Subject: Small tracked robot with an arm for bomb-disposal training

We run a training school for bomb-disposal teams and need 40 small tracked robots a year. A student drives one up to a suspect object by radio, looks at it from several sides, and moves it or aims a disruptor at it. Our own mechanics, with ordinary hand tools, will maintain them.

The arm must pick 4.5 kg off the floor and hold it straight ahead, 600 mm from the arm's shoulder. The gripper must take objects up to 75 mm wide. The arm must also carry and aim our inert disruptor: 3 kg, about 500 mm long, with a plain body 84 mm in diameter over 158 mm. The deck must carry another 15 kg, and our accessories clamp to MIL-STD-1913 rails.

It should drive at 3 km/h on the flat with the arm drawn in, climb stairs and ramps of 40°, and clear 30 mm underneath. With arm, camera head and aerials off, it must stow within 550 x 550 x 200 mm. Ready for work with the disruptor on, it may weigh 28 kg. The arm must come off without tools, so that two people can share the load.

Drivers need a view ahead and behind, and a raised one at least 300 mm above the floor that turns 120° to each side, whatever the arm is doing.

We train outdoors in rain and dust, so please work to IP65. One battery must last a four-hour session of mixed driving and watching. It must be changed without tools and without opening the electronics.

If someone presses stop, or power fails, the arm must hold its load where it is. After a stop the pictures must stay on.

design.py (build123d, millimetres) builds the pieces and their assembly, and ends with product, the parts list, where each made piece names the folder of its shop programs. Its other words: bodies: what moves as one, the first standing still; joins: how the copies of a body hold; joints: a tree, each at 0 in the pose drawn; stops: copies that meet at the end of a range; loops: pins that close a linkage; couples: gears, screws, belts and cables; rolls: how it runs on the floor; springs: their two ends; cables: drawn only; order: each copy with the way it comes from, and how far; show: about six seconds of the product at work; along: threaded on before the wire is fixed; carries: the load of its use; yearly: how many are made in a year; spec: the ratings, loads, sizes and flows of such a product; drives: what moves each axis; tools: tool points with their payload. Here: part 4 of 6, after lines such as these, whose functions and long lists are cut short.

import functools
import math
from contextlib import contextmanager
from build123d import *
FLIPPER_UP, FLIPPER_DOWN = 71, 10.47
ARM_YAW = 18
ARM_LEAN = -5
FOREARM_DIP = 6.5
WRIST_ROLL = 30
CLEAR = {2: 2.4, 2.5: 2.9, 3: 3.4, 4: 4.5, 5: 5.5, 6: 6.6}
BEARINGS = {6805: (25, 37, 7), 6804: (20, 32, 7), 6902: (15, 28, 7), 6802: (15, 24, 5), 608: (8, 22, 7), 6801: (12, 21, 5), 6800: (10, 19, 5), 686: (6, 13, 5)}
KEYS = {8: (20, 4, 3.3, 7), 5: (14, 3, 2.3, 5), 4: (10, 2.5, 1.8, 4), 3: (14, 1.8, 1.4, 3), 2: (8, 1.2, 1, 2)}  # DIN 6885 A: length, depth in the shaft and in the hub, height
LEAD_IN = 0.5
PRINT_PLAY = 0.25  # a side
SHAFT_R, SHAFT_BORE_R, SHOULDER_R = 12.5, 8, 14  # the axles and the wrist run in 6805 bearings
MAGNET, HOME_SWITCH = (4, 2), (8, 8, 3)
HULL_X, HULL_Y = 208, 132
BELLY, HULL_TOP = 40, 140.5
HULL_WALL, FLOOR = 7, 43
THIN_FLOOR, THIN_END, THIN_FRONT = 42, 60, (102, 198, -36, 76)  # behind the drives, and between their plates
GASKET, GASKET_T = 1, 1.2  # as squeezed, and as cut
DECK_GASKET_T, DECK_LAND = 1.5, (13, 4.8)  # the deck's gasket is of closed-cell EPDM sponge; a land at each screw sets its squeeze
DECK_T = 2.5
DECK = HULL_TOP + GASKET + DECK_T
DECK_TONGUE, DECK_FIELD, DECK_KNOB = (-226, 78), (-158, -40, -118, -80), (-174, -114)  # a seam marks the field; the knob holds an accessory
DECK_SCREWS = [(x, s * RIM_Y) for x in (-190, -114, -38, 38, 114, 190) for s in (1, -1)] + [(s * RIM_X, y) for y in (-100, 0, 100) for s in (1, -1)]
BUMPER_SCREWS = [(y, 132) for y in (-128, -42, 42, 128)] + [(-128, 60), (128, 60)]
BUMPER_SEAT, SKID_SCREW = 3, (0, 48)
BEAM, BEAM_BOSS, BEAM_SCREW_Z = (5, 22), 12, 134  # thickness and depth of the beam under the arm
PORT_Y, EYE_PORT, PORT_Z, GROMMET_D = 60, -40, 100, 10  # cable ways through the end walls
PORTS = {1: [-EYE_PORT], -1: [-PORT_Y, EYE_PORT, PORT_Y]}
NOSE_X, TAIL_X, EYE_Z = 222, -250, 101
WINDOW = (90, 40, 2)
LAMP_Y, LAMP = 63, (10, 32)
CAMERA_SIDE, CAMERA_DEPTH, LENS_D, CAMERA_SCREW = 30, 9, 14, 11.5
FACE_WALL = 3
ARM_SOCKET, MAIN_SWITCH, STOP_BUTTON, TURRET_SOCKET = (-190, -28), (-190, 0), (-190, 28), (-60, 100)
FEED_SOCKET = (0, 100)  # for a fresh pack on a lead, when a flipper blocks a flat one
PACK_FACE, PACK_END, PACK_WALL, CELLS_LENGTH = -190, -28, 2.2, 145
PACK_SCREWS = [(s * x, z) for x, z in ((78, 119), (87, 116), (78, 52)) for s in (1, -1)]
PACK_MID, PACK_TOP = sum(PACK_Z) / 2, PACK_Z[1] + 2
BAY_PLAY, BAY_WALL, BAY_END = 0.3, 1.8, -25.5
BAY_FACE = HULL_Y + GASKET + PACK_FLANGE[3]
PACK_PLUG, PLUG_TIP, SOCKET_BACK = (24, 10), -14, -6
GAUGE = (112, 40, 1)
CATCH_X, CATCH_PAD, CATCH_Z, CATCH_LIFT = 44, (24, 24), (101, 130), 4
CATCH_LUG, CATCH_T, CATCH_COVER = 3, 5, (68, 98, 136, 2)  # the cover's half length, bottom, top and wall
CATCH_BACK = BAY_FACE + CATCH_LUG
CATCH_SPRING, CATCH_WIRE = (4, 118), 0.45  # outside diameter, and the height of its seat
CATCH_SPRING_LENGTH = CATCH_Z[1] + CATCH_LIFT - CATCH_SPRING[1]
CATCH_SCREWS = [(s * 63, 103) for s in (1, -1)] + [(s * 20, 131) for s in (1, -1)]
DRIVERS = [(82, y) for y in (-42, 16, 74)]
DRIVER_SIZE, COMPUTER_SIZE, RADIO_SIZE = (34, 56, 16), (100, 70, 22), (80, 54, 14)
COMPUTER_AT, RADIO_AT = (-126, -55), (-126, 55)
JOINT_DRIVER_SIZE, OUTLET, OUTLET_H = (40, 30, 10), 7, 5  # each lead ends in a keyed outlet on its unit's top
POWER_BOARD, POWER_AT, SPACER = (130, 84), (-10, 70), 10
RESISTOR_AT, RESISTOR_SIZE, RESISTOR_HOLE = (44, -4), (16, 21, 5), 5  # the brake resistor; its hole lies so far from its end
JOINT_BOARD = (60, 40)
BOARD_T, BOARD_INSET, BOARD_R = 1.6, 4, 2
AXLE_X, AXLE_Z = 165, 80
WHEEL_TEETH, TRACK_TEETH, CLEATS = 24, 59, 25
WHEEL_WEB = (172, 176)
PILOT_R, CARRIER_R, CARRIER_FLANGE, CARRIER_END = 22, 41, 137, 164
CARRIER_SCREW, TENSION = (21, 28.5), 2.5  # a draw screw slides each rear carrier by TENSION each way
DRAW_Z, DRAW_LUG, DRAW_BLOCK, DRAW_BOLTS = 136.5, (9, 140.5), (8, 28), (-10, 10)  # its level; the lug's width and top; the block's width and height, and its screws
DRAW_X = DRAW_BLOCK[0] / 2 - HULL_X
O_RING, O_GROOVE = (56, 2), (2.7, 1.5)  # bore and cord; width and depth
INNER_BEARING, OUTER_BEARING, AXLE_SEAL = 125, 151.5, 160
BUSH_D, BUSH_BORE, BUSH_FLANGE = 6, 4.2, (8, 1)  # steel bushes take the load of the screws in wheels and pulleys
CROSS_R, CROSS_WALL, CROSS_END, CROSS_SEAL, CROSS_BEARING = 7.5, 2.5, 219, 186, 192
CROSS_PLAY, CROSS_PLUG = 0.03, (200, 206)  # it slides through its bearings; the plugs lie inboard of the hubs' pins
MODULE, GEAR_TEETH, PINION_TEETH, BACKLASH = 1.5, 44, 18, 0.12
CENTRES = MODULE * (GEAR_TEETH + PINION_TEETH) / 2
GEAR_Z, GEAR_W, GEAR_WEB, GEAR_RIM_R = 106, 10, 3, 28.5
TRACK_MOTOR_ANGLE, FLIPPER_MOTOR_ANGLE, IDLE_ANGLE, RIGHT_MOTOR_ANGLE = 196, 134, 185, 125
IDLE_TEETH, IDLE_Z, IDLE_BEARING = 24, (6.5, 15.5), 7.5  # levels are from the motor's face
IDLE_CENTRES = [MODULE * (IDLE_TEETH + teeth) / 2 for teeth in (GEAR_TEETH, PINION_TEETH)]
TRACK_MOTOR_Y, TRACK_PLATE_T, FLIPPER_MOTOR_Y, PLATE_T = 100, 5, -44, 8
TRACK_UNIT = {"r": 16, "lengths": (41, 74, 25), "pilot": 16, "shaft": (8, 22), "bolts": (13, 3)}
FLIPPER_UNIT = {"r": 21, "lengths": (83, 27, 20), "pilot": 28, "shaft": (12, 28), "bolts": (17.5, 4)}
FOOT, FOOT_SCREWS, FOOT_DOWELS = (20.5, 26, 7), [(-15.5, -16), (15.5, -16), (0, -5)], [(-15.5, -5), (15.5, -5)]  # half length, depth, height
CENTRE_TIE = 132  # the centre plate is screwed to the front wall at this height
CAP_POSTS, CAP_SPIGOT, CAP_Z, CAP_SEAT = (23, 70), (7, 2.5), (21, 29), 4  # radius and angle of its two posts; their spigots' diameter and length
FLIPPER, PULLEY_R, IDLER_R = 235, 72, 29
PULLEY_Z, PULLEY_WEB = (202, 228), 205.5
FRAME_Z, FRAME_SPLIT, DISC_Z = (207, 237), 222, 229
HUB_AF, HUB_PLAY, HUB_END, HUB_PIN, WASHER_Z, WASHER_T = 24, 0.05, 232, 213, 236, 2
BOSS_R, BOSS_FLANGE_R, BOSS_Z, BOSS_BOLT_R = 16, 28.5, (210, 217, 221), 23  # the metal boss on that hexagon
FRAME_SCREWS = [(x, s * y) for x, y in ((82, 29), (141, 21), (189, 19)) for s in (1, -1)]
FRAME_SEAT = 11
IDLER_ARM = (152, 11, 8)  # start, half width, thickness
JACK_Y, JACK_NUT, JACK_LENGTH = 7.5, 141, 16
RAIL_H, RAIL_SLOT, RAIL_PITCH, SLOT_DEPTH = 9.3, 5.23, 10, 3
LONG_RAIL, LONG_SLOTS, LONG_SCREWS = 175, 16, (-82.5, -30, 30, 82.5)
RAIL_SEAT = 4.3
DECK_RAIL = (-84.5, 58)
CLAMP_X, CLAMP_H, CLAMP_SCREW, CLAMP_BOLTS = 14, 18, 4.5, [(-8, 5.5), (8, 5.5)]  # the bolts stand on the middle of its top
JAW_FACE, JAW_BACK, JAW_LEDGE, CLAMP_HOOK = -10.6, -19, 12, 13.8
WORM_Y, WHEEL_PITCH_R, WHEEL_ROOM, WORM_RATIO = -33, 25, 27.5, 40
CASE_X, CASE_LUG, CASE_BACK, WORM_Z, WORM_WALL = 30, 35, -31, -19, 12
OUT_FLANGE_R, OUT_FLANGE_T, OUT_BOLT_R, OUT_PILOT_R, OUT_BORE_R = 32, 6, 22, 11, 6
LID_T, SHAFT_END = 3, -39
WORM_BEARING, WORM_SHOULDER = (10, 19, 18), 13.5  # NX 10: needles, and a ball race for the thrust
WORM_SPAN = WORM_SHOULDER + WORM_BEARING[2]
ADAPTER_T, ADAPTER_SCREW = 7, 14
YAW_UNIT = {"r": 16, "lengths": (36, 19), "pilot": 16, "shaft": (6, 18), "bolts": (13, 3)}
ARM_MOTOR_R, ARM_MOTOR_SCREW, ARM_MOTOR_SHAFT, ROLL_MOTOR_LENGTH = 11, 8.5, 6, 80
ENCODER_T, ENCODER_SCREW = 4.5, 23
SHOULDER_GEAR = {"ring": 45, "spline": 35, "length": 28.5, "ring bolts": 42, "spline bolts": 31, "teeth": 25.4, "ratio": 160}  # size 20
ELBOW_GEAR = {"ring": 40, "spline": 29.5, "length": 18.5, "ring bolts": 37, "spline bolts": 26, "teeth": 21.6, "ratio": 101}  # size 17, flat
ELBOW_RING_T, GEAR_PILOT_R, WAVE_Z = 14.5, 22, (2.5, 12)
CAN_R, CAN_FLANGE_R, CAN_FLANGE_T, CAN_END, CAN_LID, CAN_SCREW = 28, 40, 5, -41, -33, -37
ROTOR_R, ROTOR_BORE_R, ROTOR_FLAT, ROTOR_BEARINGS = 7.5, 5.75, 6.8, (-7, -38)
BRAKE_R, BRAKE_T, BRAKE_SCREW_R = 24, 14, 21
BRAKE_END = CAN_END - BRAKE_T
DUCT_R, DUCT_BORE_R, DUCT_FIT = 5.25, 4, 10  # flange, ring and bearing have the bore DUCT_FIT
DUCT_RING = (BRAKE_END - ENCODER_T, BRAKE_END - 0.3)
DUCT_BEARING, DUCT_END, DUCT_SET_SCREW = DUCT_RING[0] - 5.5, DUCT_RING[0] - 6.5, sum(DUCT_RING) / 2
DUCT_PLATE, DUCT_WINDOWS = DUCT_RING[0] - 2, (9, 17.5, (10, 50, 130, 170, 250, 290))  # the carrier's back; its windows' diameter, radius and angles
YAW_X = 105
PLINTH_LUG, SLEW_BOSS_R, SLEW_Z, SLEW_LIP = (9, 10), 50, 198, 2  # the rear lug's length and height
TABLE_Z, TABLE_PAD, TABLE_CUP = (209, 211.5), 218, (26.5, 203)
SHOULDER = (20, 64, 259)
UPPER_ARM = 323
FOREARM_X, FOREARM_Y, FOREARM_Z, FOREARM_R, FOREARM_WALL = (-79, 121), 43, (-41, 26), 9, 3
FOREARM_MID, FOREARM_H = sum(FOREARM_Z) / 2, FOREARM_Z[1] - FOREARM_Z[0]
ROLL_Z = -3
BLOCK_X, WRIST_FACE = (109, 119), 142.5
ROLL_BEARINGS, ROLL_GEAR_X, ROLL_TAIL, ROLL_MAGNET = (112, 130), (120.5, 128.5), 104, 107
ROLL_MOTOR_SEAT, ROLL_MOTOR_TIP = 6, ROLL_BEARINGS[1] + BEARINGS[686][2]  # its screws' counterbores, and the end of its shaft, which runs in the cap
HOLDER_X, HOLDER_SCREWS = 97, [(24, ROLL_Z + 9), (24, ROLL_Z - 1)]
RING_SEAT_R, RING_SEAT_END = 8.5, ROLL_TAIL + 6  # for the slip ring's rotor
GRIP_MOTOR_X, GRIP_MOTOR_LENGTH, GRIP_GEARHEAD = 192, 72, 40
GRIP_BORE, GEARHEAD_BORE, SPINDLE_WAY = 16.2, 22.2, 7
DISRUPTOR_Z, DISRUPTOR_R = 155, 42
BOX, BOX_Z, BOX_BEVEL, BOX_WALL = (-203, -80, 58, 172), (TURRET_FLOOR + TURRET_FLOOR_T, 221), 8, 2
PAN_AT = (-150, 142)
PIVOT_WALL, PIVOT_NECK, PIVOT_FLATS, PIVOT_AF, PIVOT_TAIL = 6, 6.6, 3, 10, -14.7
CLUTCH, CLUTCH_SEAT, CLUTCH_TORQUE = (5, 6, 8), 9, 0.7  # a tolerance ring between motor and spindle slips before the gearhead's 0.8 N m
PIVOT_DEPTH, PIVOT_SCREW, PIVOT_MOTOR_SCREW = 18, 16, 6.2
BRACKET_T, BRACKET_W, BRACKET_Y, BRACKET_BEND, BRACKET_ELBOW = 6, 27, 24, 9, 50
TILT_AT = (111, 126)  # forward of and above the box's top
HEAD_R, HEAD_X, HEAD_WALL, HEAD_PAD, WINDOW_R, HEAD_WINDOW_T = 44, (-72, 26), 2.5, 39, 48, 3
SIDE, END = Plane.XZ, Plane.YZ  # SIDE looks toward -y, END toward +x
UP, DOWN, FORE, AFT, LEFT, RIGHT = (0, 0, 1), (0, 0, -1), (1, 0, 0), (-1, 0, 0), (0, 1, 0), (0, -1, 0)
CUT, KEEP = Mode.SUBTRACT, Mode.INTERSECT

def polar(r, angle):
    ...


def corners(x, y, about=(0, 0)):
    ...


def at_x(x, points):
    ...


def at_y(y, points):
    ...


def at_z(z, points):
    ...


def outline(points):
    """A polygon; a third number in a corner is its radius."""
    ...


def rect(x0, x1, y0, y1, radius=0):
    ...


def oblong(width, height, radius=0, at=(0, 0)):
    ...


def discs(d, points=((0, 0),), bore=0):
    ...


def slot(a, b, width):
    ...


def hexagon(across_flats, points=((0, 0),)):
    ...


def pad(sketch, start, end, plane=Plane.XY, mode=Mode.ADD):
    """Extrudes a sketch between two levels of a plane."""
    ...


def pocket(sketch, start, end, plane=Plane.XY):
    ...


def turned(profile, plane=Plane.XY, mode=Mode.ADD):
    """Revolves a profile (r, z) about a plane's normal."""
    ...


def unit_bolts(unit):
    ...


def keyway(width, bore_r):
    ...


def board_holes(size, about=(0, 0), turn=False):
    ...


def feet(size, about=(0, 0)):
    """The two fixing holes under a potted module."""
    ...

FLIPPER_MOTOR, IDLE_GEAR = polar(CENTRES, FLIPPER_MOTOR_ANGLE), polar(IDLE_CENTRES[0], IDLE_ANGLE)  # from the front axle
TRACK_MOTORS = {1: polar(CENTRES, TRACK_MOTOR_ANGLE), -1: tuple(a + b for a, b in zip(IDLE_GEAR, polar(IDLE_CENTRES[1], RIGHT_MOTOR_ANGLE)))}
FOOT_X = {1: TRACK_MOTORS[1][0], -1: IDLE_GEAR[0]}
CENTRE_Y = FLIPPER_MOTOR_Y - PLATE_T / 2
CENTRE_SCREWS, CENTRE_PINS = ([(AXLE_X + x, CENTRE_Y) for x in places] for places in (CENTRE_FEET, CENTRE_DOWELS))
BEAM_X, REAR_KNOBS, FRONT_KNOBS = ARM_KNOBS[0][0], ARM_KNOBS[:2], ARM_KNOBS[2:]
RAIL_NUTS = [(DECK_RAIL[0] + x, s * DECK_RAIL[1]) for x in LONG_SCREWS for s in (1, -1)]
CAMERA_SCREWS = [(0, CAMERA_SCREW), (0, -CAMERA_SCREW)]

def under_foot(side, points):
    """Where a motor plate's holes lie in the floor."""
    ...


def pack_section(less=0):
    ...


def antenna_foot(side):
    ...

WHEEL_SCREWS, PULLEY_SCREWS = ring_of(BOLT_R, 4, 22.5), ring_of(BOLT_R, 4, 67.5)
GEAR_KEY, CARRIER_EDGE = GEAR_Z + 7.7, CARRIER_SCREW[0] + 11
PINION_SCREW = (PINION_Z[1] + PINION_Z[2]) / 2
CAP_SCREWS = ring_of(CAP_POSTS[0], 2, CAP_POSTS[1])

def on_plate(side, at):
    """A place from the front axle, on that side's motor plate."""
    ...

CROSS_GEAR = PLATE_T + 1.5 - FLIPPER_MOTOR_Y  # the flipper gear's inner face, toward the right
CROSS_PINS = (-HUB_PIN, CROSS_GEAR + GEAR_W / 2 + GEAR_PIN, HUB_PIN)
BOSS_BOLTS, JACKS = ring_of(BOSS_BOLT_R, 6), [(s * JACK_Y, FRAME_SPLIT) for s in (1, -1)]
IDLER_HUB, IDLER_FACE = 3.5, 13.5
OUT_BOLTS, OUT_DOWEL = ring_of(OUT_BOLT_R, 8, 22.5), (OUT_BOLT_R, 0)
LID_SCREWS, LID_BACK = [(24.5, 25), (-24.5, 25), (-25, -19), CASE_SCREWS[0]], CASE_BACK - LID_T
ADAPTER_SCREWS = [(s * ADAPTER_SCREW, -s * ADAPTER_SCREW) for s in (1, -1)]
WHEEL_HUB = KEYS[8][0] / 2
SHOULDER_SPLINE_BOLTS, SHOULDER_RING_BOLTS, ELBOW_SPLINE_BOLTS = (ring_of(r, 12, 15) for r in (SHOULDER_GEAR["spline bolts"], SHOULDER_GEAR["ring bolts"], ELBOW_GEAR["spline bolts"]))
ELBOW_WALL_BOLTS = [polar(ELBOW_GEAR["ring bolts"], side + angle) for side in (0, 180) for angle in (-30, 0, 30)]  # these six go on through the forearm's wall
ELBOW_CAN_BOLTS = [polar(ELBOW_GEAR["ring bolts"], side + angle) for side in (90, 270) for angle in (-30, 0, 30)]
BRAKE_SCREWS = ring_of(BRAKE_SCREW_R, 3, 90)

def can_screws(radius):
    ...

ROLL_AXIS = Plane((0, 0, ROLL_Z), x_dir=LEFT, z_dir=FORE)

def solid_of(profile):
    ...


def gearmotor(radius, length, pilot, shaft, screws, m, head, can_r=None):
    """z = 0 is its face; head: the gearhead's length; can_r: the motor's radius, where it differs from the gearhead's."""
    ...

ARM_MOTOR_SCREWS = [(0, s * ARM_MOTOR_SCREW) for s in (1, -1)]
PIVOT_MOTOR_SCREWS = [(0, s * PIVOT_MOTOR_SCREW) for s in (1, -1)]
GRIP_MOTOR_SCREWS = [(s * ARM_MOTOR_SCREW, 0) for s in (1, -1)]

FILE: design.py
def make_arm_motor(length, head, can_r=None):
    return gearmotor(ARM_MOTOR_R, length, 10, ARM_MOTOR_SHAFT, ARM_MOTOR_SCREWS, 2, head, can_r)


def make_arm_motor_output(length):
    with BuildPart() as part:
        turned([(0, -3.9), (3, -3.9), (3, length, 0.3), (0, length)])
        pocket(rect(2.5, 4, -4, 4), 3, length)
    return part.part


def make_roll_motor_output():
    (start, end), r = (x - BLOCK_X[0] for x in ROLL_GEAR_X), ARM_MOTOR_SHAFT / 2
    _, depth, _, height = KEYS[2]
    with BuildPart() as part:
        turned([(0, -3.9), (r, -3.9), (r, ROLL_MOTOR_TIP - BLOCK_X[0], 0.3), (0, ROLL_MOTOR_TIP - BLOCK_X[0])])
        pad(rect(0, r - depth + height, -0.98, 0.98), start, end)
    return part.part


def make_pivot_motor():
    return gearmotor(10, 21, 7, 5, PIVOT_MOTOR_SCREWS, 2, 8)


def make_pivot_motor_output():
    r, tip = CLUTCH[0] / 2, PIVOT_DEPTH + PIVOT_TAIL + CLUTCH[2]
    return solid_of([(0, -3.9), (r, -3.9), (r, tip, 0.3), (0, tip)])


def make_grip_motor():
    return gearmotor(ARM_MOTOR_R, GRIP_MOTOR_LENGTH, SPINDLE_WAY, 5, GRIP_MOTOR_SCREWS, 2, GRIP_GEARHEAD, 8)


def make_grip_spindle():
    return solid_of([(0, -3.9), (2.5, -3.9), (2.5, 37, 0.4), (0, 37)])


def make_worm():
    """z = 0 faces the wheel. The motor's D shaft slides into its upper end. Drawn at its pitch circle"""
    pitch_r, r, end = -WORM_Y - WHEEL_PITCH_R - 0.1, WORM_BEARING[0] / 2, WORM_SPAN + 2
    half = [(r, WORM_SHOULDER), (5.7, WORM_SHOULDER), (5.7, 12), (pitch_r, 12)]
    with BuildPart() as part:
        turned([(0, end), (r, end, 0.3), *half, *((u, -z) for u, z in reversed(half)), (r, 0.5 - WORM_SPAN, 0.3), (0, 0.5 - WORM_SPAN)])
        pocket(discs(6.02) - rect(2.51, 4, -4, 4), CASE_X + ADAPTER_T - 19, end)
    return part.part


def make_worm_wheel():
    """A bronze rim on a slip hub. Drawn at its pitch circle"""
    r, bore_r = WHEEL_PITCH_R, SHAFT_R + 0.01
    half = [(bore_r, WHEEL_HUB, 0.3), (19, WHEEL_HUB), (19, 7), (r - 3.5, 7), (r - 3.5, 6), (r, 6, 1)]
    with BuildPart() as part:
        turned(half + [(u, -z, *rest) for u, z, *rest in reversed(half)])
        pocket(keyway(8, SHAFT_R), -WHEEL_HUB, WHEEL_HUB)
    return part.part


def rotor_section(play=0.02):
    return discs(2 * ROTOR_R + play) - rect(ROTOR_FLAT + play, 10, -10, 10)


def make_wave_generator(gear, start):
    """start: where its bearing begins."""
    with BuildPart() as part:
        pad(discs(22), *WAVE_Z)
        pad(discs(2 * gear["teeth"] - 1.4), start, start + 7)
        pocket(rotor_section(), 0, gear["length"])
    return part.part


def make_shoulder_spline():
    """The circular spline on the crossed rollers' inner ring. No reducer's teeth are drawn"""
    r, teeth, top = SHOULDER_GEAR["spline"], SHOULDER_GEAR["teeth"] + 0.2, SHOULDER_GEAR["length"] - 3.2
    with BuildPart() as part:
        turned([(GEAR_PILOT_R, 0), (r, 0), (r, 13), (r + 2, 15), (r + 2, 17), (r, 19), (r, top), (teeth + 2, top), (teeth + 2, 11), (teeth, 11), (teeth, 2), (GEAR_PILOT_R, 2)])
        pocket(discs(3, SHOULDER_SPLINE_BOLTS), 0, 8)
    return part.part


def make_shoulder_flexspline():
    """The hat-shaped flexspline on the outer ring, which is the output."""
    r, inner, teeth, top = SHOULDER_GEAR["ring"], SHOULDER_GEAR["spline"] + 0.1, SHOULDER_GEAR["teeth"], SHOULDER_GEAR["length"]
    with BuildPart() as part:
        turned([(inner, 7), (r, 7, LEAD_IN), (r, top, LEAD_IN), (teeth - 0.6, top), (teeth - 0.6, 2.5), (teeth, 2.5), (teeth, top - 3), (inner, top - 3), (inner, 19.05), (inner + 2, 17.05), (inner + 2, 14.95), (inner, 12.95)])
        pocket(discs(3, SHOULDER_RING_BOLTS), top - 8, top)
    return part.part


def make_elbow_flexspline():
    """The flexspline on the outer ring, which stands still."""
    r, inner, teeth = ELBOW_GEAR["ring"], ELBOW_GEAR["spline"] + 0.1, ELBOW_GEAR["teeth"]
    with BuildPart() as part:
        turned([(GEAR_PILOT_R, 0), (r, 0, LEAD_IN), (r, ELBOW_RING_T, LEAD_IN), (inner, ELBOW_RING_T), (inner, 11.55), (inner + 2, 9.55), (inner + 2, 7.45), (inner, 5.45), (inner, 2.5), (teeth, 2.5),
                (teeth, 16.5), (teeth - 0.6, 16.5), (teeth - 0.6, 1.8), (GEAR_PILOT_R, 1.8)])
        pocket(discs(CLEAR[3], ELBOW_WALL_BOLTS + ELBOW_CAN_BOLTS), 0, ELBOW_RING_T)
    return part.part


def make_elbow_spline():
    """The circular spline, which is the inner ring and the output."""
    r, top = ELBOW_GEAR["spline"], ELBOW_GEAR["length"]
    with BuildPart() as part:
        turned([(GEAR_PILOT_R, 2.7), (r, 2.7), (r, 5.5), (r + 2, 7.5), (r + 2, 9.5), (r, 11.5), (r, top, LEAD_IN), (GEAR_PILOT_R, top, 0.3)])
        pocket(discs(3, ELBOW_SPLINE_BOLTS), top - 8, top)
    return part.part


def make_brake():
    """Its spigot centres it in the motor's lid."""
    with BuildPart() as part:
        turned([(10.2, BRAKE_END), (BRAKE_R, BRAKE_END), (BRAKE_R, CAN_END), (10.49, CAN_END), (10.49, CAN_END + 2, 0.3), (8.5, CAN_END + 2), (8.5, CAN_END - 0.6), (10.2, CAN_END - 0.6)])
        pocket(discs(CLEAR[2.5], BRAKE_SCREWS), BRAKE_END, CAN_END)
    return part.part


def make_brake_hub():
    with BuildPart() as part:
        pad(discs(20) - rotor_section(), BRAKE_END + 1, CAN_END - 1)
    return part.part


def make_duct_encoder():
    with BuildPart() as part:
        pad(discs(2 * BRAKE_R, bore=20) - discs(CLEAR[2.5], BRAKE_SCREWS), BRAKE_END - ENCODER_T, BRAKE_END)
        pocket(discs(3.2, [(0, DUCT_SET_SCREW)]), -BRAKE_R, 0, END)
    return part.part


def make_duct_encoder_ring():
    with BuildPart() as part:
        pad(discs(19.6, bore=DUCT_FIT), *DUCT_RING)
        pocket(discs(3, [(0, DUCT_SET_SCREW)]), -10, 0, END)
    return part.part


def make_shoulder_screw():
    """ISO 7379; z = 0 is under its head."""
    with BuildPart() as part:
        turned([(0, -21), (3, -21, 0.7), (3, -10), (3.99, -10), (3.99, 0), (6.5, 0), (6.5, 5.5, 0.6), (0, 5.5)])
        pocket(hexagon(4), 2.2, 5.5)
    return part.part


def make_home_switch():
    with BuildPart() as part:
        pad(oblong(*HOME_SWITCH[:2], 1), 0, HOME_SWITCH[2])
    return part.part


def make_encoder_stator():
    ears = [(s * ENCODER_SCREW, 0) for s in (1, -1)]
    with BuildPart() as part:
        pad(discs(40) + slot(*ears, 6) - discs(32) - discs(CLEAR[2.5], ears), 0, ENCODER_T)
    return part.part


def make_module(size, outlets):
    """A potted unit with two tapped holes in its base, and a shrouded outlet with a key for each lead."""
    with BuildPart() as part:
        pad(oblong(*size[:2], 3), 0, size[2])
        pocket(discs(3, feet(size)), 0, 7)
        for x, y in outlets.values():
            pad(oblong(OUTLET + 2, OUTLET + 2, 1, (x, y)) - oblong(OUTLET, OUTLET, at=(x, y)) + oblong(1.5, 1.6, at=(x, y + OUTLET / 2)), size[2], size[2] + OUTLET_H)
    return part.part


def make_brake_resistor():
    """The origin is its hole; the hull's floor cools it."""
    width, length, thick = RESISTOR_SIZE
    with BuildPart() as part:
        pad(rect(-width / 2, width / 2, -RESISTOR_HOLE, length - RESISTOR_HOLE, 1) - discs(CLEAR[3]), 0, thick)
    return part.part


def plug_section(more):
    """One corner is cut off as its key."""
    x, y = PACK_PLUG[0] / 2 + more, PACK_PLUG[1] / 2 + more
    return Pos(0, PACK_MID) * outline([(x, -y, 2), (x, y - 3), (x - 3, y), (-x, y, 2), (-x, -y, 2)])


def make_pack_socket():
    """Its funnel catches the plug from 2.5 mm off centre, and its contacts float by 1."""
    with BuildPart() as part:
        pad(oblong(32, 18, 2, (0, PACK_MID)), -SOCKET_BACK, -BAY_END, SIDE)
        pad(oblong(40, 26, 3, (0, PACK_MID)), -BAY_END - 4.5, -BAY_END - 2.5, SIDE)
        pocket(plug_section(0.3), -PLUG_TIP - 0.5, -BAY_END, SIDE)
        loft([SIDE.offset(-BAY_END - 4) * plug_section(0.3), SIDE.offset(-BAY_END) * plug_section(2.3)], mode=CUT)
    return part.part


def make_pack_plug():
    with BuildPart() as part:
        loft([SIDE.offset(-PLUG_TIP) * plug_section(-0.8), SIDE.offset(2 - PLUG_TIP) * plug_section(0)])
        pad(plug_section(0), 2 - PLUG_TIP, -PACK_END, SIDE)
        pad(oblong(30, 14, 2, (0, PACK_MID)), -PACK_END, -PACK_END + 3, SIDE)
    return part.part


def make_gauge():
    """A test key, and five bars that light up."""
    width, height, thick = GAUGE
    with BuildPart() as part:
        pad(oblong(width, height, 2), 0, thick - 0.3)
        pad(oblong(22, 22, 2, (-28, 0)) + [oblong(5.2, 22, at=(1 + 6 * k, 0)) for k in range(5)], thick - 0.3, thick)
    return part.part


def make_cells():
    with BuildPart() as part:
        pad(pack_section(PACK_WALL + PRINT_PLAY), -PACK_FACE - PACK_WALL - CELLS_LENGTH, -PACK_FACE - PACK_WALL, SIDE)
    return part.part


def make_camera():
    with BuildPart() as part:
        pad(oblong(CAMERA_SIDE, CAMERA_SIDE, 3), -CAMERA_DEPTH, 0)
        turned([(0, 0), (LENS_D / 2, 0), (LENS_D / 2, 2.8), (LENS_D / 2 - 1.5, 2.8), (3, 1.5), (0, 2.2)])
        pocket(discs(3, CAMERA_SCREWS), -6, 0)
    return part.part


def make_lamp():
    with BuildPart() as part:
        pad(oblong(LAMP[0] + 2, LAMP[1] + 3, 2), -4, 0)
        pad(oblong(LAMP[0] - 2 * PRINT_PLAY, LAMP[1] - 2 * PRINT_PLAY, 2), 0, FACE_WALL)
    return part.part


PLUG_COLLAR = [(0, 9), (6, 9), (6, 3), (8.5, 3, 0.6), (8.5, 14, 0.6)]
ANGLED_OUTLET = (20, 10)


def make_socket():
    return solid_of([(0, -9), (6, -9, LEAD_IN), (6, 0), (9.5, 0), (9.5, 2), (6, 2), (6, 9, LEAD_IN), (0, 9)])


def make_plug():
    return solid_of([*PLUG_COLLAR, (6.5, 14), (5.5, 28), (0, 28)])


def make_angled_plug():
    with BuildPart() as part:
        turned([*PLUG_COLLAR, (0, 14)])
        pad(discs(8, [(0, ANGLED_OUTLET[1])]), 7, ANGLED_OUTLET[0], END)
    return part.part


def make_socket_cap():
    return solid_of([*PLUG_COLLAR, (0, 14)])


def make_grommet(bore, wall):
    r = GROMMET_D / 2
    return solid_of([(bore / 2, -1.5), (r + 0.6, -1.5), (r + 0.6, 0), (r, 0), (r, wall), (r + 2, wall), (r + 2, wall + 1.5), (bore / 2, wall + 1.5)])


def make_cable_gland(cable_d):
    """z = 0 is its sealing face; drawn closed on its cable."""
    with BuildPart() as part:
        turned([(0, -6), (4, -6, LEAD_IN), (4, 0), (5.4, 0), (5.4, 3), (4.5, 3), (4.5, 6), (5.4, 6), (5.4, 13.5, 2), (0, 13.5)])
        pad(hexagon(11), 0, 3)
        pad(hexagon(11), 6, 11)
        pocket(discs(cable_d), -6, 13.5)
    return part.part


def make_cable_bush():
    """Lines the yaw shaft, and ends below it in a bell mouth; z = 0 is under its flange."""
    r, end = OUT_BORE_R - 0.05, SLEW_Z + SHAFT_END - TABLE_CUP[1] - 1.5
    return solid_of([(r - 0.3, end), (r, end), (r, 0), (8, 0), (8, 1.2), (5, 1.2, 0.6), (5, end + 4), (5.2, end + 1.5)])


def make_duct_bush():
    r = DUCT_BORE_R - 0.02
    return solid_of([(3.3, -6), (r, -6, 0.3), (r, 0), (4.8, 0), (4.8, 1.2), (3.3, 1.2, 0.8)])


def make_lead_sleeve():
    return solid_of([(1.25, -6), (1.95, -6), (1.95, 0), (3, 0), (1.9, 8), (1.25, 8)])


def make_vent():
    return solid_of([(0, 0), (6.35, 0), (6.35, 0.3), (0, 0.3)])


def make_o_ring():
    with BuildPart() as part:
        Torus(sum(O_RING) / 2, O_RING[1] / 2)
    return part.part


def make_switch():
    return solid_of([(0, -20), (5, -20), (5, -9), (6, -9), (6, 0), (10, 0), (10, 2.5, 0.6), (7.5, 2.5), (7, 6, 1.5), (0, 6)])


def make_lead_plug():
    return solid_of([(0, -5), (3, -5), (3, 0), (5, 0), (5, 3), (3.5, 3), (3.5, 6), (4.5, 6), (4.5, 16), (2.5, 16), (2, 38), (0, 38)])


def make_capped_socket():
    rings = [p for z in (2, 4.8) for p in ((17, z), (16.2, z), (16.2, z + 1), (17, z + 1))]
    return solid_of([(0, -8.5), (12, -8.5), (12, 0), (17, 0), *rings, (17, 9, 1.5), (0, 9)])


def make_antenna_base():
    return solid_of([(0, -15), (5, -15, LEAD_IN), (5, 0), (11, 0), (11, 15, 1), (9, 15), (9, 17), (10.5, 17), (10.5, 39, 1), (0, 39)])


def make_antenna_spring():
    coils = [p for k in range(10) for p in ((6, 39 + 3.1 * k), (7.5, 40 + 3.1 * k), (7.5, 41.1 + 3.1 * k))]
    return solid_of([(0, 39), *coils, (6, 70), (0, 70)])


def make_antenna_whip():
    ribs = [p for z in (105, 109, 113) for p in ((7, z), (6.4, z + 0.5), (6.4, z + 1.5), (7, z + 2))]
    return solid_of([(0, 70), (11, 70, 1), (11, 90, 1), (5.5, 90), (5.5, 102), (7, 102), *ribs, (7, 118), (6.3, 118), (6.8, 130), (3, 338, 1.5), (0, 338)])


def make_disruptor():
    """The outer envelope of an inert training unit; z lies along the forearm."""
    r = DISRUPTOR_R
    return solid_of([(0, -176), (29, -176, 2), (29, -138), (38, -138), (44, -128), (44, -116), (45, -115), (45, -100), (48, -98), (48, -80, 3), (r, -80), (r, 78, 3), (32, 78), (27, 98),
                     (25, 146), (28.5, 151), (28.5, 176, 2), (25, 178), (21, 321, 1), (16, 321), (15, 296), (0, 296)])


def make_slip_ring():
    return solid_of([(0, HOLDER_X - 16), (6.25, HOLDER_X - 16), (6.25, HOLDER_X + 3), (0, HOLDER_X + 3)])


def make_slip_ring_rotor():
    return solid_of([(0, HOLDER_X + 3.1), (3, HOLDER_X + 3.1), (3, ROLL_TAIL + 0.5), (RING_SEAT_R - 0.03, ROLL_TAIL + 0.5), (RING_SEAT_R - 0.03, RING_SEAT_END), (0, RING_SEAT_END)])


# ================================================================ frames
def frame(origin, z, x=None):
    return Location(Plane(origin, x_dir=x, z_dir=z))


def point(place, x=0, y=0, z=0):
    return [round(v, 4) for v in (place * Pos(x, y, z)).position]


def heading(place, way=UP):
    return [round(v, 6) for v in (place * Pos(*way)).position - place.position]


def axle(x, side):
    """z runs outward."""
    return ROBOT * Pos(x, 0, AXLE_Z) * Rot(-90 * side, 0, 0)


def flipper(side):
    return axle(AXLE_X, side) * Rot(0, 0, -side * FLIPPER_UP)


ROBOT = Rot(0, 0, -90)
SIDES = {"left": 1, "right": -1}
YAW = ROBOT * Pos(YAW_X, 0, 0) * Rot(0, 0, ARM_YAW)
YAW_CASE = ROBOT * Pos(YAW_X, 0, SLEW_Z) * Rot(0, 0, 180)
SHOULDER_CASE = YAW * frame(SHOULDER, LEFT, AFT)
UPPER = SHOULDER_CASE * Rot(0, 0, 90 + ARM_LEAN)
ELBOW_HUB = UPPER * Pos(UPPER_ARM, 0, 0) * Rot(0, 0, 180)
FOREARM = ELBOW_HUB * Rot(0, 0, FOREARM_DIP - ARM_LEAN - 90) * Pos(0, 0, FOREARM_WALL - FOREARM_Y) * Rot(90, 0, 0) * Pos(0, 0, -FOREARM_MID)
ELBOW_CASE = FOREARM * frame((0, FOREARM_Y + CAN_FLANGE_T, FOREARM_MID), LEFT, FORE)
WRIST = FOREARM * Location(ROLL_AXIS)
ROLL = WRIST * Rot(0, 0, WRIST_ROLL)
GRIP = FOREARM * Pos(0, 0, ROLL_Z) * Rot(WRIST_ROLL, 0, 0)
PAN = ROBOT * Pos(*PAN_AT, BOX_Z[1])
HEAD = PAN * Pos(TILT_AT[0], BRACKET_Y + BRACKET_T + PIVOT_NECK + HEAD_PAD, TILT_AT[1])
PAN_PIVOT, TILT_PIVOT = PAN * Pos(0, 0, -PIVOT_WALL), HEAD * frame((0, -HEAD_PAD, 0), RIGHT, FORE)

# ================================================================ putting it together
PLACES, BODIES, JOINS, JOINTS, COUPLES, DRIVES, LOOPS, SPRINGS, STOPS = {}, {"hull": []}, [], [], [], [], [], [], []
BENCHES = [[]]  # the order of assembly, and that of each group being built aside
REACH = 60
# Every screw in metal goes in with thread locker, but for the thumb screws; that isn't listed as glue
# The caps, lids and case faces of arm and turret close on gasket compound, which isn't drawn
# Rolling bearings are sealed ones. The shafts that are pressed into them are k5, and drawn at the plain size


def copy(piece, body, place):
    PLACES.setdefault(piece, []).append(place)
    name = f"{piece}-{len(PLACES[piece])}"
    BODIES.setdefault(body, []).append(name)
    return name


def step(names, place, way=UP, travel=REACH, path=None, in_place=None):
    """way and path are in the place's own axes."""
    how = {"in_place": in_place} if in_place else {"path": [heading(place, p) for p in path]} if path else {"from": heading(place, way), "travel": travel}
    BENCHES[-1].append({"put": names, **(how if BENCHES[-1] else {})})


def fit(piece, body, place, way=UP, travel=REACH, join=None, **how):
    name = copy(piece, body, place)
    step([name], place, way, travel, **how)
    if join:
        JOINS.append([name, *join])
    return name


def fit_all(piece, body, place, points, up=UP, join=None, way=UP, travel=REACH):
    """Equal small parts, each standing along up."""
    places = [place * frame(p, up) for p in points]
    names = [copy(piece, body, p) for p in places]
    step(names, places[0], way, travel)
    JOINS.extend([name, *join] for name in names if join)
    return names


def screws(size, body, place, points, up=UP):
    return fit_all(size, body, place, points, up, travel=int(size.rpartition("x")[2]) + 10)


def fit_pair(pieces, bodies, places, way=UP, travel=REACH, **how):
    """The fixed and the moving parts of a bought unit."""
    names = [copy(*each) for each in zip(pieces, bodies, places)]
    step(names, places[0], way, travel, **how)
    return names


def bearing(number, outer_body, inner_body, place, way=UP, seat=None, travel=REACH):
    outer, inner = fit_pair((f"Bearing {number} outer", f"Bearing {number} inner"), (outer_body, inner_body), (place, place), way, travel)
    if seat:
        JOINS.append([outer, seat, "press"])
    return outer, inner


def press(name, *others):
    JOINS.extend([name, other, "press"] for other in others)


def glue(name, other):
    JOINS.append([name, other, "glue"])


@contextmanager
def aside(name, place, way=UP, travel=REACH, **how):
    """Builds a group on the bench, and then puts it in."""
    BENCHES.append([])
    yield
    group = {"group": name, "steps": BENCHES.pop()}
    first = all("group" in s for s in BENCHES[-1])
    BENCHES[-1].append(group)
    if first:
        BENCHES[-1].append({"put": ["@" + name]})
    else:
        step(["@" + name], place, way, travel, **how)


def hinge(name, on, moves, place, span=None, axis=UP):
    JOINTS.append({"name": name, "type": "hinge", "on": on, "moves": moves, "at": point(place), "axis": heading(place, axis), **({"range": list(span)} if span else {})})


def slide(name, on, moves, place, span, axis, **more):
    JOINTS.append({"name": name, "type": "slide", "on": on, "moves": moves, "at": point(place), "axis": heading(place, axis), "range": list(span), **more})


def drive(joint, motor, rated, peak, speed, **more):
    DRIVES.append({"joint": joint, "by": motor, "rated": rated, "peak": peak, "speed": speed, **more})


def meshed(gear_place, angle, centres, teeth, pinion_teeth):
    """Where a pinion stands, at that angle from its gear, with its teeth in the gear's gaps."""
    return gear_place * Pos(*polar(centres, angle)) * Rot(0, 0, angle + 180 - (0.5 - angle * teeth / 360) * 360 / pinion_teeth)


def mount_camera(body, place):
    """place: the back of the wall that it looks through."""
    fit("Camera", body, place, DOWN)
    screws("Sunk screw M3x8", body, place, at_z(FACE_WALL, CAMERA_SCREWS))


def mount_lamps(body, place, holder, spread):
    for s in (1, -1):
        fit("Lamp", body, place * Pos(s * spread, 0, 0), DOWN, join=(holder, "glue"))


def mount_board(body, place):
    fit("Joint board", body, place)
    screws("Button screw M3x6", body, place, at_z(BOARD_T, board_holes(JOINT_BOARD)))


def mount_driver(body, place, wall, screw, **how):
    fit("Joint driver", body, place, **how)
    screws(screw, body, place, at_z(-wall, feet(JOINT_DRIVER_SIZE)), DOWN)


def mount_magnet(body, place, holder):
    """place: the mouth of its seat."""
    fit("Magnet", body, place * Pos(0, 0, -MAGNET[1]), travel=8, join=(holder, "glue"))


def mount_encoder(kind, on, body, place, shaft_place):
    _, rotor = fit_pair((f"{kind} encoder", f"{kind} encoder ring"), (on, body), (place, shaft_place))
    screws("Cap screw M2.5x8", on, place, [(s * ENCODER_SCREW, 0, ENCODER_T) for s in (1, -1)])
    return rotor


def mount_rail(piece, body, place, holes_x, screw="Cap screw M3x8"):
    fit(piece, body, place)
    screws(screw, body, place, [(x, 0, -RAIL_SEAT) for x in holes_x])


def clamp_body(body, place):
    clamp = fit("Rail clamp", body, place, DOWN)
    fit("Dowel 5x8", body, place * Pos(RAIL_PITCH, 0, -2.8), DOWN, join=(clamp, "press"))
    return clamp


def clamp_jaw(body, place):
    fit("Rail jaw", body, place, RIGHT, 20)
    screws("Black screw M5x20", body, place, [(0, JAW_BACK, CLAMP_SCREW)], RIGHT)


ONTO_RAIL = [(0, 3.5, 0), (0, 0, 80)]


def build_axle(name, place, turn):
    """Carrier, bearings, seal and hollow shaft."""
    with aside(name + " axle", place, travel=80):
        carrier = fit("Carrier", "hull", place)
        rings = [bearing(6805, "hull", name, place * Pos(0, 0, z), way, carrier)[1] for z, way in ((INNER_BEARING, DOWN), (OUTER_BEARING, UP))]
        fit("Axle seal", "hull", place * Pos(0, 0, AXLE_SEAL), join=(carrier, "press"))
        fit("O-ring", "hull", place * frame((0, 0, HULL_Y + O_GROOVE[1] / 2), DOWN), travel=20)
    screws("Black screw M4x10", "hull", place, at_z(CARRIER_FLANGE, corners(*CARRIER_SCREW)))
    with aside(name + " shaft", place, travel=100):
        shaft = fit("Drive shaft", name, place * turn)
        fit("Wear sleeve", name, place * turn, DOWN, 70, (shaft, "press"))
    press(shaft, *rings)
    fit("Circlip 25", name, place * turn * Pos(0, 0, INNER_BEARING), in_place="opened")
    return shaft


def mount_gearmotor(kind, unit, body, motor_place, pinion_place, thick, screw):
    motor = fit_pair((f"{kind} gearmotor", f"{kind} gearmotor output"), ("hull", body), (motor_place, pinion_place), DOWN)
    screws(screw, "hull", motor_place, at_z(thick, unit_bolts(unit)))
    hinge(body, "hull", body, pinion_place)
    return motor


def dowel_floor(points):
    """Driven from below, through the floor, before the screws."""
    fit_all("Dowel 4x10", "hull", ROBOT, at_z(BELLY, points), join=("Hull-1", "press"), way=DOWN, travel=20)


def upright(x, y, z):
    return ROBOT * frame((x, y, z), RIGHT, FORE)


def mount_idle_gear(place, wheel, gear):
    body = "idle gear"
    with aside(body, place):
        idle = fit("Idle gear", body, place)
        bearing(608, body, "hull", place * Pos(0, 0, IDLE_BEARING), seat=idle)
    fit("Shoulder screw", "hull", place * Pos(0, 0, IDLE_BEARING + BEARINGS[608][2]), travel=30)
    hinge(body, "hull", body, place)
    COUPLES.append({"follows": body, "drive": wheel, "ratio": GEAR_TEETH / IDLE_TEETH, "between": [idle, gear]})
    return body, idle, -IDLE_TEETH / PINION_TEETH

def build_track_motor(word, side, gear):
    wheel, body, face = f"{word} track", f"{word} pinion", axle(AXLE_X, side) * Pos(0, 0, TRACK_MOTOR_Y)
    plate_place = ROBOT * frame((AXLE_X + FOOT_X[side], side * TRACK_MOTOR_Y, FLOOR), (0, side, 0), (-side, 0, 0))
    if side > 0:
        pinion_place = meshed(face, -TRACK_MOTOR_ANGLE, CENTRES, GEAR_TEETH, PINION_TEETH)
    else:
        idle_place = meshed(face, IDLE_ANGLE, IDLE_CENTRES[0], GEAR_TEETH, IDLE_TEETH)
        turn = (face.inverse() * idle_place).orientation.Z
        pinion_place = meshed(idle_place, RIGHT_MOTOR_ANGLE - turn, IDLE_CENTRES[1], IDLE_TEETH, PINION_TEETH)
    with aside(f"{word} motor", ROBOT, path=[(0, -side * 18, 0), (0, 0, 110)]):
        fit("Motor plate" if side > 0 else "Idle plate", "hull", plate_place)
        motor = mount_gearmotor("Track", TRACK_UNIT, body, plate_place * Pos(*on_plate(side, TRACK_MOTORS[side])), pinion_place, TRACK_PLATE_T, "Sunk screw M3x10")
        pinion = fit("Pinion", body, pinion_place)
        screws("Set screw M4x5", body, pinion_place, [(0, 9, PINION_SCREW)], LEFT)
        mate = (wheel, gear, -GEAR_TEETH / PINION_TEETH) if side > 0 else mount_idle_gear(idle_place, wheel, gear)
    dowel_floor(under_foot(side, FOOT_DOWELS))
    screws("Seal screw M4x10", "hull", ROBOT, at_z(BELLY, under_foot(side, FOOT_SCREWS)), DOWN)
    COUPLES.append({"follows": body, "drive": mate[0], "ratio": mate[2], "between": [pinion, mate[1]]})
    drive(wheel, motor, 8, 15, 800, brake=True)


def build_flipper_drive(shafts):
    body, shaft_place, plate_place = "flipper pinion", flipper(-1), upright(AXLE_X, FLIPPER_MOTOR_Y, AXLE_Z)
    motor_place = plate_place * Pos(*FLIPPER_MOTOR)
    pinion_place = meshed(shaft_place * Pos(0, 0, -FLIPPER_MOTOR_Y), FLIPPER_MOTOR_ANGLE - FLIPPER_UP, CENTRES, GEAR_TEETH, PINION_TEETH)
    with aside("flipper motor", ROBOT, travel=110):
        plate = fit("Centre plate", "hull", plate_place)
        motor = mount_gearmotor("Flipper", FLIPPER_UNIT, body, motor_place, pinion_place, PLATE_T, "Sunk screw M4x16")
        _, middle = bearing(6902, "hull", "flippers", plate_place * Pos(0, 0, PLATE_T - 7), seat=plate)
        back = plate_place * Rot(180, 0, 90)
        ring = mount_encoder("Flipper", "hull", "flippers", back, back)
        gear = fit("Flipper gear", "flippers", shaft_place * Pos(0, 0, CROSS_GEAR))
        with aside("pinion cap", motor_place):
            _, inner = bearing(6804, "hull", body, motor_place * Pos(0, 0, CAP_Z[0]), DOWN, fit("Pinion cap", "hull", motor_place))
            pinion = fit("Flipper pinion", body, pinion_place, DOWN, join=(inner, "press"))
        glue(pinion, motor[1])
        screws("Black screw M4x25", "hull", motor_place, at_z(CAP_Z[1] - CAP_SEAT, CAP_SCREWS))
    dowel_floor(CENTRE_PINS)
    screws("Seal screw M5x10", "hull", ROBOT, at_z(BELLY, CENTRE_SCREWS), DOWN)
    screws("Sunk seal screw M4x16", "hull", ROBOT, [(HULL_X, CENTRE_Y, CENTRE_TIE)], FORE)
    with aside("cross shaft", shaft_place, travel=460):
        cross = fit("Cross shaft", "flippers", shaft_place)
        for end in (shaft_place, shaft_place * Rot(180, 0, 0)):
            fit("Shaft plug", "flippers", end * Pos(0, 0, CROSS_PLUG[0]), travel=30, join=(cross, "press"))
    glue(middle, cross)
    glue(ring, cross)
    fit("Spring pin 5x24", "flippers", shaft_place * frame((-12, 0, CROSS_PINS[1]), FORE), travel=90, join=(gear, "press"))
    hinge("flippers", "hull", "flippers", axle(AXLE_X, -1))
    COUPLES.append({"follows": body, "drive": "flippers", "ratio": -GEAR_TEETH / PINION_TEETH, "between": [pinion, gear]})
    drive("flippers", motor, 35, 50, 30, brake=True)
    for word, side in SIDES.items():
        fit("Cross shaft seal", f"{word} track", axle(AXLE_X, side) * Pos(0, 0, CROSS_SEAL), join=(shafts[word], "press"))
        glue(bearing(6902, f"{word} track", "flippers", axle(AXLE_X, side) * Pos(0, 0, CROSS_BEARING), seat=shafts[word])[1], cross)


def build_drives():
    shafts, gears = {}, {}
    for word, side in SIDES.items():
        front, rear, wheel = axle(AXLE_X, side), axle(-AXLE_X, side), f"{word} track"
        shafts[word] = build_axle(wheel, front, Rot())
        rear_shaft = build_axle(f"{word} rear wheel", rear, REAR_TURN)
        fit("End cover", f"{word} rear wheel", rear * Pos(0, 0, CROSS_SEAL), join=(rear_shaft, "press"))
        block = axle(DRAW_X, side)
        fit("Tension block", "hull", block)
        screws("Cap screw M3x14", "hull", block, [(0, y, DRAW_LUG[1]) for y in DRAW_BOLTS])
        screws("Black screw M4x18", "hull", block, [(-DRAW_BLOCK[0] / 2, 0, DRAW_Z)], AFT)
        hinge(wheel, "hull", wheel, front, axis=(0, 0, side))
        hinge(f"{word} rear wheel", "hull", f"{word} rear wheel", rear, axis=(0, 0, side))
        fit("Key 5x5x14", wheel, front * Pos(0, 0, GEAR_KEY), join=(shafts[word], "press"), path=[(4, 0, 0), (0, 0, -25), (0, -side * 90, 0)])
        gears[word] = fit("Track gear", wheel, front * Pos(0, 0, GEAR_Z), path=[(0, 0, -25), (0, -side * 110, 0)])
        fit("Circlip 25", wheel, front * Pos(0, 0, GEAR_Z), in_place="opened")
    for word, side in SIDES.items():
        build_track_motor(word, side, gears[word])
    build_flipper_drive(shafts)


def mount_module(piece, size, at, floor=THIN_FLOOR, **how):
    fit(piece, "hull", ROBOT * Pos(*at, floor), travel=110, **how)
    screws("Seal screw M3x8", "hull", ROBOT, at_z(BELLY, feet(size, at)), DOWN)


def build_electrics():
    for at in DRIVERS:
        mount_module("Motor driver", DRIVER_SIZE, at, FLOOR, path=[(-40, 0, 0), (0, 0, 110)])
    mount_module("Computer", COMPUTER_SIZE, COMPUTER_AT)
    mount_module("Radio", RADIO_SIZE, RADIO_AT)
    resistor = ROBOT * Pos(*RESISTOR_AT, THIN_FLOOR)
    fit("Brake resistor", "hull", resistor, travel=110)
    screws("Seal screw M3x10", "hull", ROBOT, [(*RESISTOR_AT, BELLY)], DOWN)
    fit("Nut M3", "hull", resistor * Pos(0, 0, RESISTOR_SIZE[2]), travel=110)
    posts = board_holes(POWER_BOARD, POWER_AT)
    fit_all("Spacer", "hull", ROBOT, at_z(THIN_FLOOR, posts), travel=110)
    screws("Seal screw M3x6", "hull", ROBOT, at_z(BELLY, posts), DOWN)
    fit("Power board", "hull", ROBOT * Pos(*POWER_AT, THIN_FLOOR + SPACER), travel=110)
    screws("Button screw M3x6", "hull", ROBOT, at_z(THIN_FLOOR + SPACER + BOARD_T, posts))
    fit("Deck beam", "hull", ROBOT * Pos(BEAM_X, 0, 0))
    for s in (1, -1):
        screws("Sunk seal screw M4x16", "hull", ROBOT, [(BEAM_X, s * HULL_Y, BEAM_SCREW_Z)], (0, s, 0))


def build_bumper(piece, face, way):
    fit_all("Hull grommet", "hull", ROBOT, [(way * (HULL_X - HULL_WALL), y, PORT_Z) for y in PORTS[way]], (way, 0, 0), travel=20)
    back = ROBOT * frame((face - way * (WINDOW[2] + FACE_WALL), 0, EYE_Z), (way, 0, 0), (0, way, 0))
    with aside(piece.lower(), ROBOT, (way, 0, 0)):
        bumper = fit(piece, "hull", ROBOT)
        mount_camera("hull", back)
        mount_lamps("hull", back, bumper, LAMP_Y)
        fit("Window", "hull", back * Pos(0, 0, FACE_WALL), join=(bumper, "glue"))
        for side in (1, -1) if piece == "Tail" else ():
            foot = ROBOT * antenna_foot(side)
            fit_pair(("Antenna base", "Antenna spring", "Antenna whip"), ["hull"] * 3, [foot] * 3)
            fit("Antenna nut", "hull", foot * Pos(0, 0, -13), path=[(0, 0, -12), (60, 0, 0)])
    for size, outer in (("Cap screw M3x8", True), ("Cap screw M3x6", False)):
        fit_all(size, "hull", ROBOT, at_x(way * (HULL_X + BUMPER_SEAT), [p for p in BUMPER_SCREWS if (abs(p[0]) > 100) == outer]), (way, 0, 0))


CATCHES = {"front catch": CATCH_X, "rear catch": -CATCH_X}


def build_bay():
    catches = []
    with aside("battery bay", ROBOT, RIGHT, 150):
        bay = fit("Battery bay", "hull", ROBOT)
        fit("Battery socket", "hull", ROBOT, LEFT, join=(bay, "glue"))
        fit_all("Insert M3", "hull", ROBOT, at_y(-CATCH_BACK, CATCH_SCREWS), RIGHT, (bay, "press"))
        with aside("catches", ROBOT, RIGHT):
            cover = fit("Catch cover", "hull", ROBOT)
            for body, x in CATCHES.items():
                place = ROBOT * Pos(x, 0, 0)
                seat = place * Pos(0, -CATCH_BACK - PRINT_PLAY - CATCH_SPRING[0] / 2, CATCH_SPRING[1])
                catches.append(fit("Battery catch", body, place, LEFT, 20))
                spring = fit("Catch spring", "hull", seat, LEFT, 20)
                slide(body, "hull", body, seat, (0, CATCH_LIFT), UP)
                SPRINGS.append({"copy": spring, "from": [body, point(seat)], "to": ["hull", point(seat, z=CATCH_SPRING_LENGTH)]})
                STOPS.extend({"joint": body, "at": end, "between": [catches[-1], cover]} for end in (0, CATCH_LIFT))
        screws("Cap screw M3x8", "hull", ROBOT, at_y(-CATCH_BACK - CATCH_T - 2 * PRINT_PLAY - CATCH_COVER[3] + 3.5, CATCH_SCREWS), RIGHT)
        fit("Battery gasket", "hull", upright(0, (GASKET_T - GASKET) / 2 - HULL_Y, 0), DOWN, 140)
    screws("Seal screw M4x12", "hull", ROBOT, at_y(-BAY_FACE - 1.5, PACK_SCREWS), RIGHT)
    return bay, catches


def build_battery(bay, catches):
    """It is charged off the robot, through its plug."""
    body, lifted = "battery", {name: CATCH_LIFT for name in CATCHES}
    with aside("battery", ROBOT, RIGHT, 230):
        case = fit("Battery case", body, ROBOT)
        fit("Cells", body, ROBOT, LEFT, 180, (case, "glue"))
        fit("Charge gauge", body, upright(0, PACK_FACE + GAUGE[2], PACK_MID), join=(case, "glue"))
        with aside("battery lid", ROBOT, LEFT):
            lid = fit("Battery lid", body, ROBOT, join=(case, "glue"))
            fit("Battery plug", body, ROBOT, RIGHT, join=(lid, "glue"))
    BENCHES[-1][-1]["aside"] = {name: [0, 0, CATCH_LIFT] for name in catches}
    slide(body, "hull", body, ROBOT * Pos(0, -BAY_FACE, PACK_MID), (0, BAY_FACE + PLUG_TIP), RIGHT, comes_out=True, after=lifted, holds_by=[catches[0], case])
    STOPS.append({"joint": body, "at": 0, "between": [case, bay]})


def build_deck():
    fit("Deck gasket", "hull", ROBOT * Pos(0, 0, HULL_TOP - (DECK_GASKET_T - GASKET) / 2))
    with aside("deck", ROBOT):
        deck = fit("Deck", "hull", ROBOT * Pos(0, 0, DECK - DECK_T))
        for piece, places in (("Clinch nut M5", FRONT_KNOBS + [DECK_KNOB]), ("Clinch nut M3", RAIL_NUTS)):
            fit_all(piece, "hull", ROBOT, at_z(DECK - DECK_T, places), DOWN, (deck, "press"))
        for piece, at in (("Socket", ARM_SOCKET), ("Socket", TURRET_SOCKET), ("Socket", FEED_SOCKET), ("Main switch", MAIN_SWITCH), ("Stop button", STOP_BUTTON), ("Socket cap", FEED_SOCKET)):
            fit(piece, "hull", ROBOT * Pos(*at, DECK))
        for side in (1, -1):
            mount_rail("Long rail", "hull", ROBOT * Pos(DECK_RAIL[0], side * DECK_RAIL[1], DECK + RAIL_H), LONG_SCREWS, "Cap screw M3x12")
    screws("Sunk screw M3x10", "hull", ROBOT, at_z(DECK, DECK_SCREWS))
    screws("Thumb screw M5x8", "hull", ROBOT, [(*DECK_KNOB, DECK)])


REAR_TURN = Rot(0, 0, 180 / WHEEL_TEETH)  # half a tooth, as the track's count is odd


def fit_belt(piece, cord, body, place):
    """The rubber is pressed round the cord. The belt doesn't stretch: it goes on slack, and the rear wheel or the idlers are pushed into it."""
    with aside(f"{piece.lower()} {len(PLACES.get(piece, [])) + 1}", place, in_place="wound"):
        ply = fit(cord, body, place)
        return fit(piece, body, place, join=(ply, "overmould"), in_place="poured")


def bolt_through(bush, screw, body, place, level, points):
    fit_all(bush, body, place, at_z(level, points))
    fit_all(screw, body, place, at_z(level + BUSH_FLANGE[1], points))


def build_running_gear(word, side):
    front, rear, arm, wheel, idler = axle(AXLE_X, side), axle(-AXLE_X, side), flipper(side), f"{word} track", f"{word} idler"
    seats = ((wheel, front), (f"{word} rear wheel", rear * REAR_TURN))
    # Both wheels are laid into the slack track, and the three go onto the shafts together. The draw screw then tensions it, and the carrier's screws are tightened.
    # To change a track, the rear wheel alone is drawn off with it, and the loop passes over the flipper.
    with aside(f"{word} track and wheels", front):
        wheels = [fit("Wheel", body, place) for body, place in seats]
        track = fit_belt("Track", "Track cord", "hull", rear)
    for body, place in seats:
        bolt_through("Wheel bush", "Black screw M4x12", body, place, WHEEL_WEB[1], WHEEL_SCREWS)
    COUPLES.append({"follows": f"{word} rear wheel", "drive": wheel, "between": wheels[::-1], "belt": track})
    hub = fit("Flipper hub", "flippers", arm * Rot(0, 0, 90))
    fit("Spring pin 5x24", "flippers", arm * frame((-HUB_AF / 2, 0, HUB_PIN), FORE), join=(hub, "press"))
    pulley = fit("Flipper pulley", wheel, front)
    bolt_through("Pulley bush", "Cap screw M4x40", wheel, front, PULLEY_WEB, PULLEY_SCREWS)
    tip = arm * Pos(FLIPPER, 0, FRAME_SPLIT)
    with aside(f"{word} flipper", arm):
        frame_half = fit("Flipper frame", "flippers", arm)
        fit_all("Insert M4", "flippers", arm, at_z(BOSS_Z[2], BOSS_BOLTS), DOWN, (frame_half, "press"))
        fit("Flipper boss", "flippers", arm, DOWN)
        screws("Sunk screw M4x10", "flippers", arm, at_z(BOSS_Z[1], BOSS_BOLTS), DOWN)
        with aside(f"{word} idler arm", arm, DOWN):
            _, inner = bearing(608, "flippers", idler, tip * Pos(0, 0, -3.2), seat=fit("Idler arm", "flippers", tip))
        for y, z in JACKS:
            with aside(f"jack {len(PLACES.get('Nut M4', [])) + 1}", arm, DOWN):
                fit("Nut M4", "flippers", arm * frame((JACK_NUT, y, z), FORE, LEFT))
                screws(f"Set screw M4x{JACK_LENGTH}", "flippers", arm, [(IDLER_ARM[0] - JACK_LENGTH, y, z)], AFT)
        fit("Flipper cover", "flippers", arm, DOWN)
        nuts = [arm * Pos(x, y, FRAME_SPLIT - FRAME_SEAT - 1.4) for x, y in FRAME_SCREWS]
        step([copy("Nut M3", "flippers", place) for place in nuts], arm, DOWN)
        screws("Button screw M3x25", "flippers", arm, at_z(FRAME_SPLIT + FRAME_SEAT, FRAME_SCREWS))
    fit("Hub washer", "flippers", arm * Pos(0, 0, WASHER_Z))
    screws("Button screw M6x16", "flippers", arm, [(0, 0, WASHER_Z + WASHER_T)])
    belt_copy = fit_belt("Flipper track", "Flipper cord", "flippers", arm)
    tip = tip * Pos(0, 0, 0.3)
    press(fit("Idler axle", idler, tip), inner)
    for half in (tip * Rot(180, 0, 0), tip):
        roller = fit("Idler", idler, half)
        fit("Washer M5", idler, half * Pos(0, 0, IDLER_FACE))
        screws("Button screw M5x8", idler, half, [(0, 0, IDLER_FACE + 1)])
    hinge(idler, "flippers", idler, tip, axis=(0, 0, side))
    COUPLES.append({"follows": idler, "drive": wheel, "between": [roller, pulley], "belt": belt_copy})


def worm_bearing(case, rotor, place, way):
    outer, _ = fit_pair(("Worm bearing", "Worm bearing washer"), ("hull", rotor), [place * Pos(0, 0, WORM_SHOULDER)] * 2, way, 90)
    press(outer, case)


def build_yaw_drive(shaft_place):
    place, output, rotor = YAW_CASE, "shoulder box", "yaw worm"
    worm_place = place * frame((0, WORM_Y, WORM_Z), FORE, UP)
    face = place * frame((CASE_X + ADAPTER_T, WORM_Y, WORM_Z), AFT, UP)
    case = fit("Large case", "hull", place)
    worm_bearing(case, rotor, worm_place * Rot(180, 0, 0), DOWN)
    with aside("yaw shaft", place):
        shaft = fit("Joint shaft", output, shaft_place)
        fit("Dowel 4x10", output, shaft_place * Pos(*OUT_DOWEL, -5), join=(shaft, "press"))
        fit("Key 8x7x20", output, shaft_place * Pos(0, 0, WORM_Z), FORE, 20, (shaft, "press"))
        wheel = fit("Large worm wheel", output, shaft_place * Pos(0, 0, WORM_Z), DOWN)
        fit("Circlip 25", output, shaft_place * Pos(0, 0, WORM_Z - WHEEL_HUB), in_place="opened")
    fit("Large lid", "hull", place * Pos(0, 0, LID_BACK), DOWN)
    screws("Button screw M3x8", "hull", place, at_z(LID_BACK, LID_SCREWS), DOWN)
    flip = Pos(0, 0, LID_BACK) * Rot(180, 0, 0)
    glue(mount_encoder("Joint", "hull", output, place * flip, shaft_place * flip), shaft)
    worm = fit("Large worm", rotor, worm_place, travel=80)
    worm_bearing(case, rotor, worm_place, UP)
    with aside("yaw motor", face, DOWN):
        fit("Motor adapter", "hull", face)
        motor = fit_pair(("Joint gearmotor", "Joint gearmotor output"), ("hull", rotor), (face, face), DOWN)
        screws("Sunk screw M3x12", "hull", face, at_z(ADAPTER_T, unit_bolts(YAW_UNIT)))
    fit_all("Black screw M3x12", "hull", face, at_z(0, ADAPTER_SCREWS), DOWN)
    hinge(rotor, "hull", rotor, worm_place)
    COUPLES.append({"follows": rotor, "drive": "yaw", "ratio": WORM_RATIO, "between": [worm, wheel], "unit": True})
    drive("yaw", motor, 24, 35, 24)


def build_joint_motor(joint, holder, output, place):
    """A frameless motor with its brake, and the output's encoder behind it."""
    rotor = f"{joint} rotor"
    can = fit("Motor can", holder, place)
    _, front = bearing(6802, holder, rotor, place * Pos(0, 0, ROTOR_BEARINGS[0]), DOWN, can)
    shaft = fit("Rotor shaft", rotor, place, DOWN, 80)
    motor = fit_pair(("Stator", "Rotor"), (holder, rotor), (place, place), DOWN)
    glue(motor[0], can)
    glue(motor[1], shaft)
    with aside(f"{joint} motor lid", place, DOWN):
        _, rear = bearing(6802, holder, rotor, place * Pos(0, 0, ROTOR_BEARINGS[1]), seat=fit("Motor lid", holder, place))
    press(shaft, front, rear)
    for at, up in can_screws(CAN_R):
        screws("Sunk screw M3x8", holder, place, [at], up)
    glue(fit_pair(("Brake", "Brake hub"), (holder, rotor), (place, place), DOWN)[1], shaft)
    fit_pair(("Duct encoder", "Duct encoder ring"), (holder, output), (place, place), DOWN)
    with aside(f"{joint} duct carrier", place, DOWN):
        bearing(6800, holder, output, place * Pos(0, 0, DUCT_BEARING), seat=fit("Duct carrier", holder, place))
    screws("Cap screw M2.5x25", holder, place, at_z(DUCT_PLATE, BRAKE_SCREWS), DOWN)
    hinge(rotor, holder, rotor, place)
    return motor, can, shaft
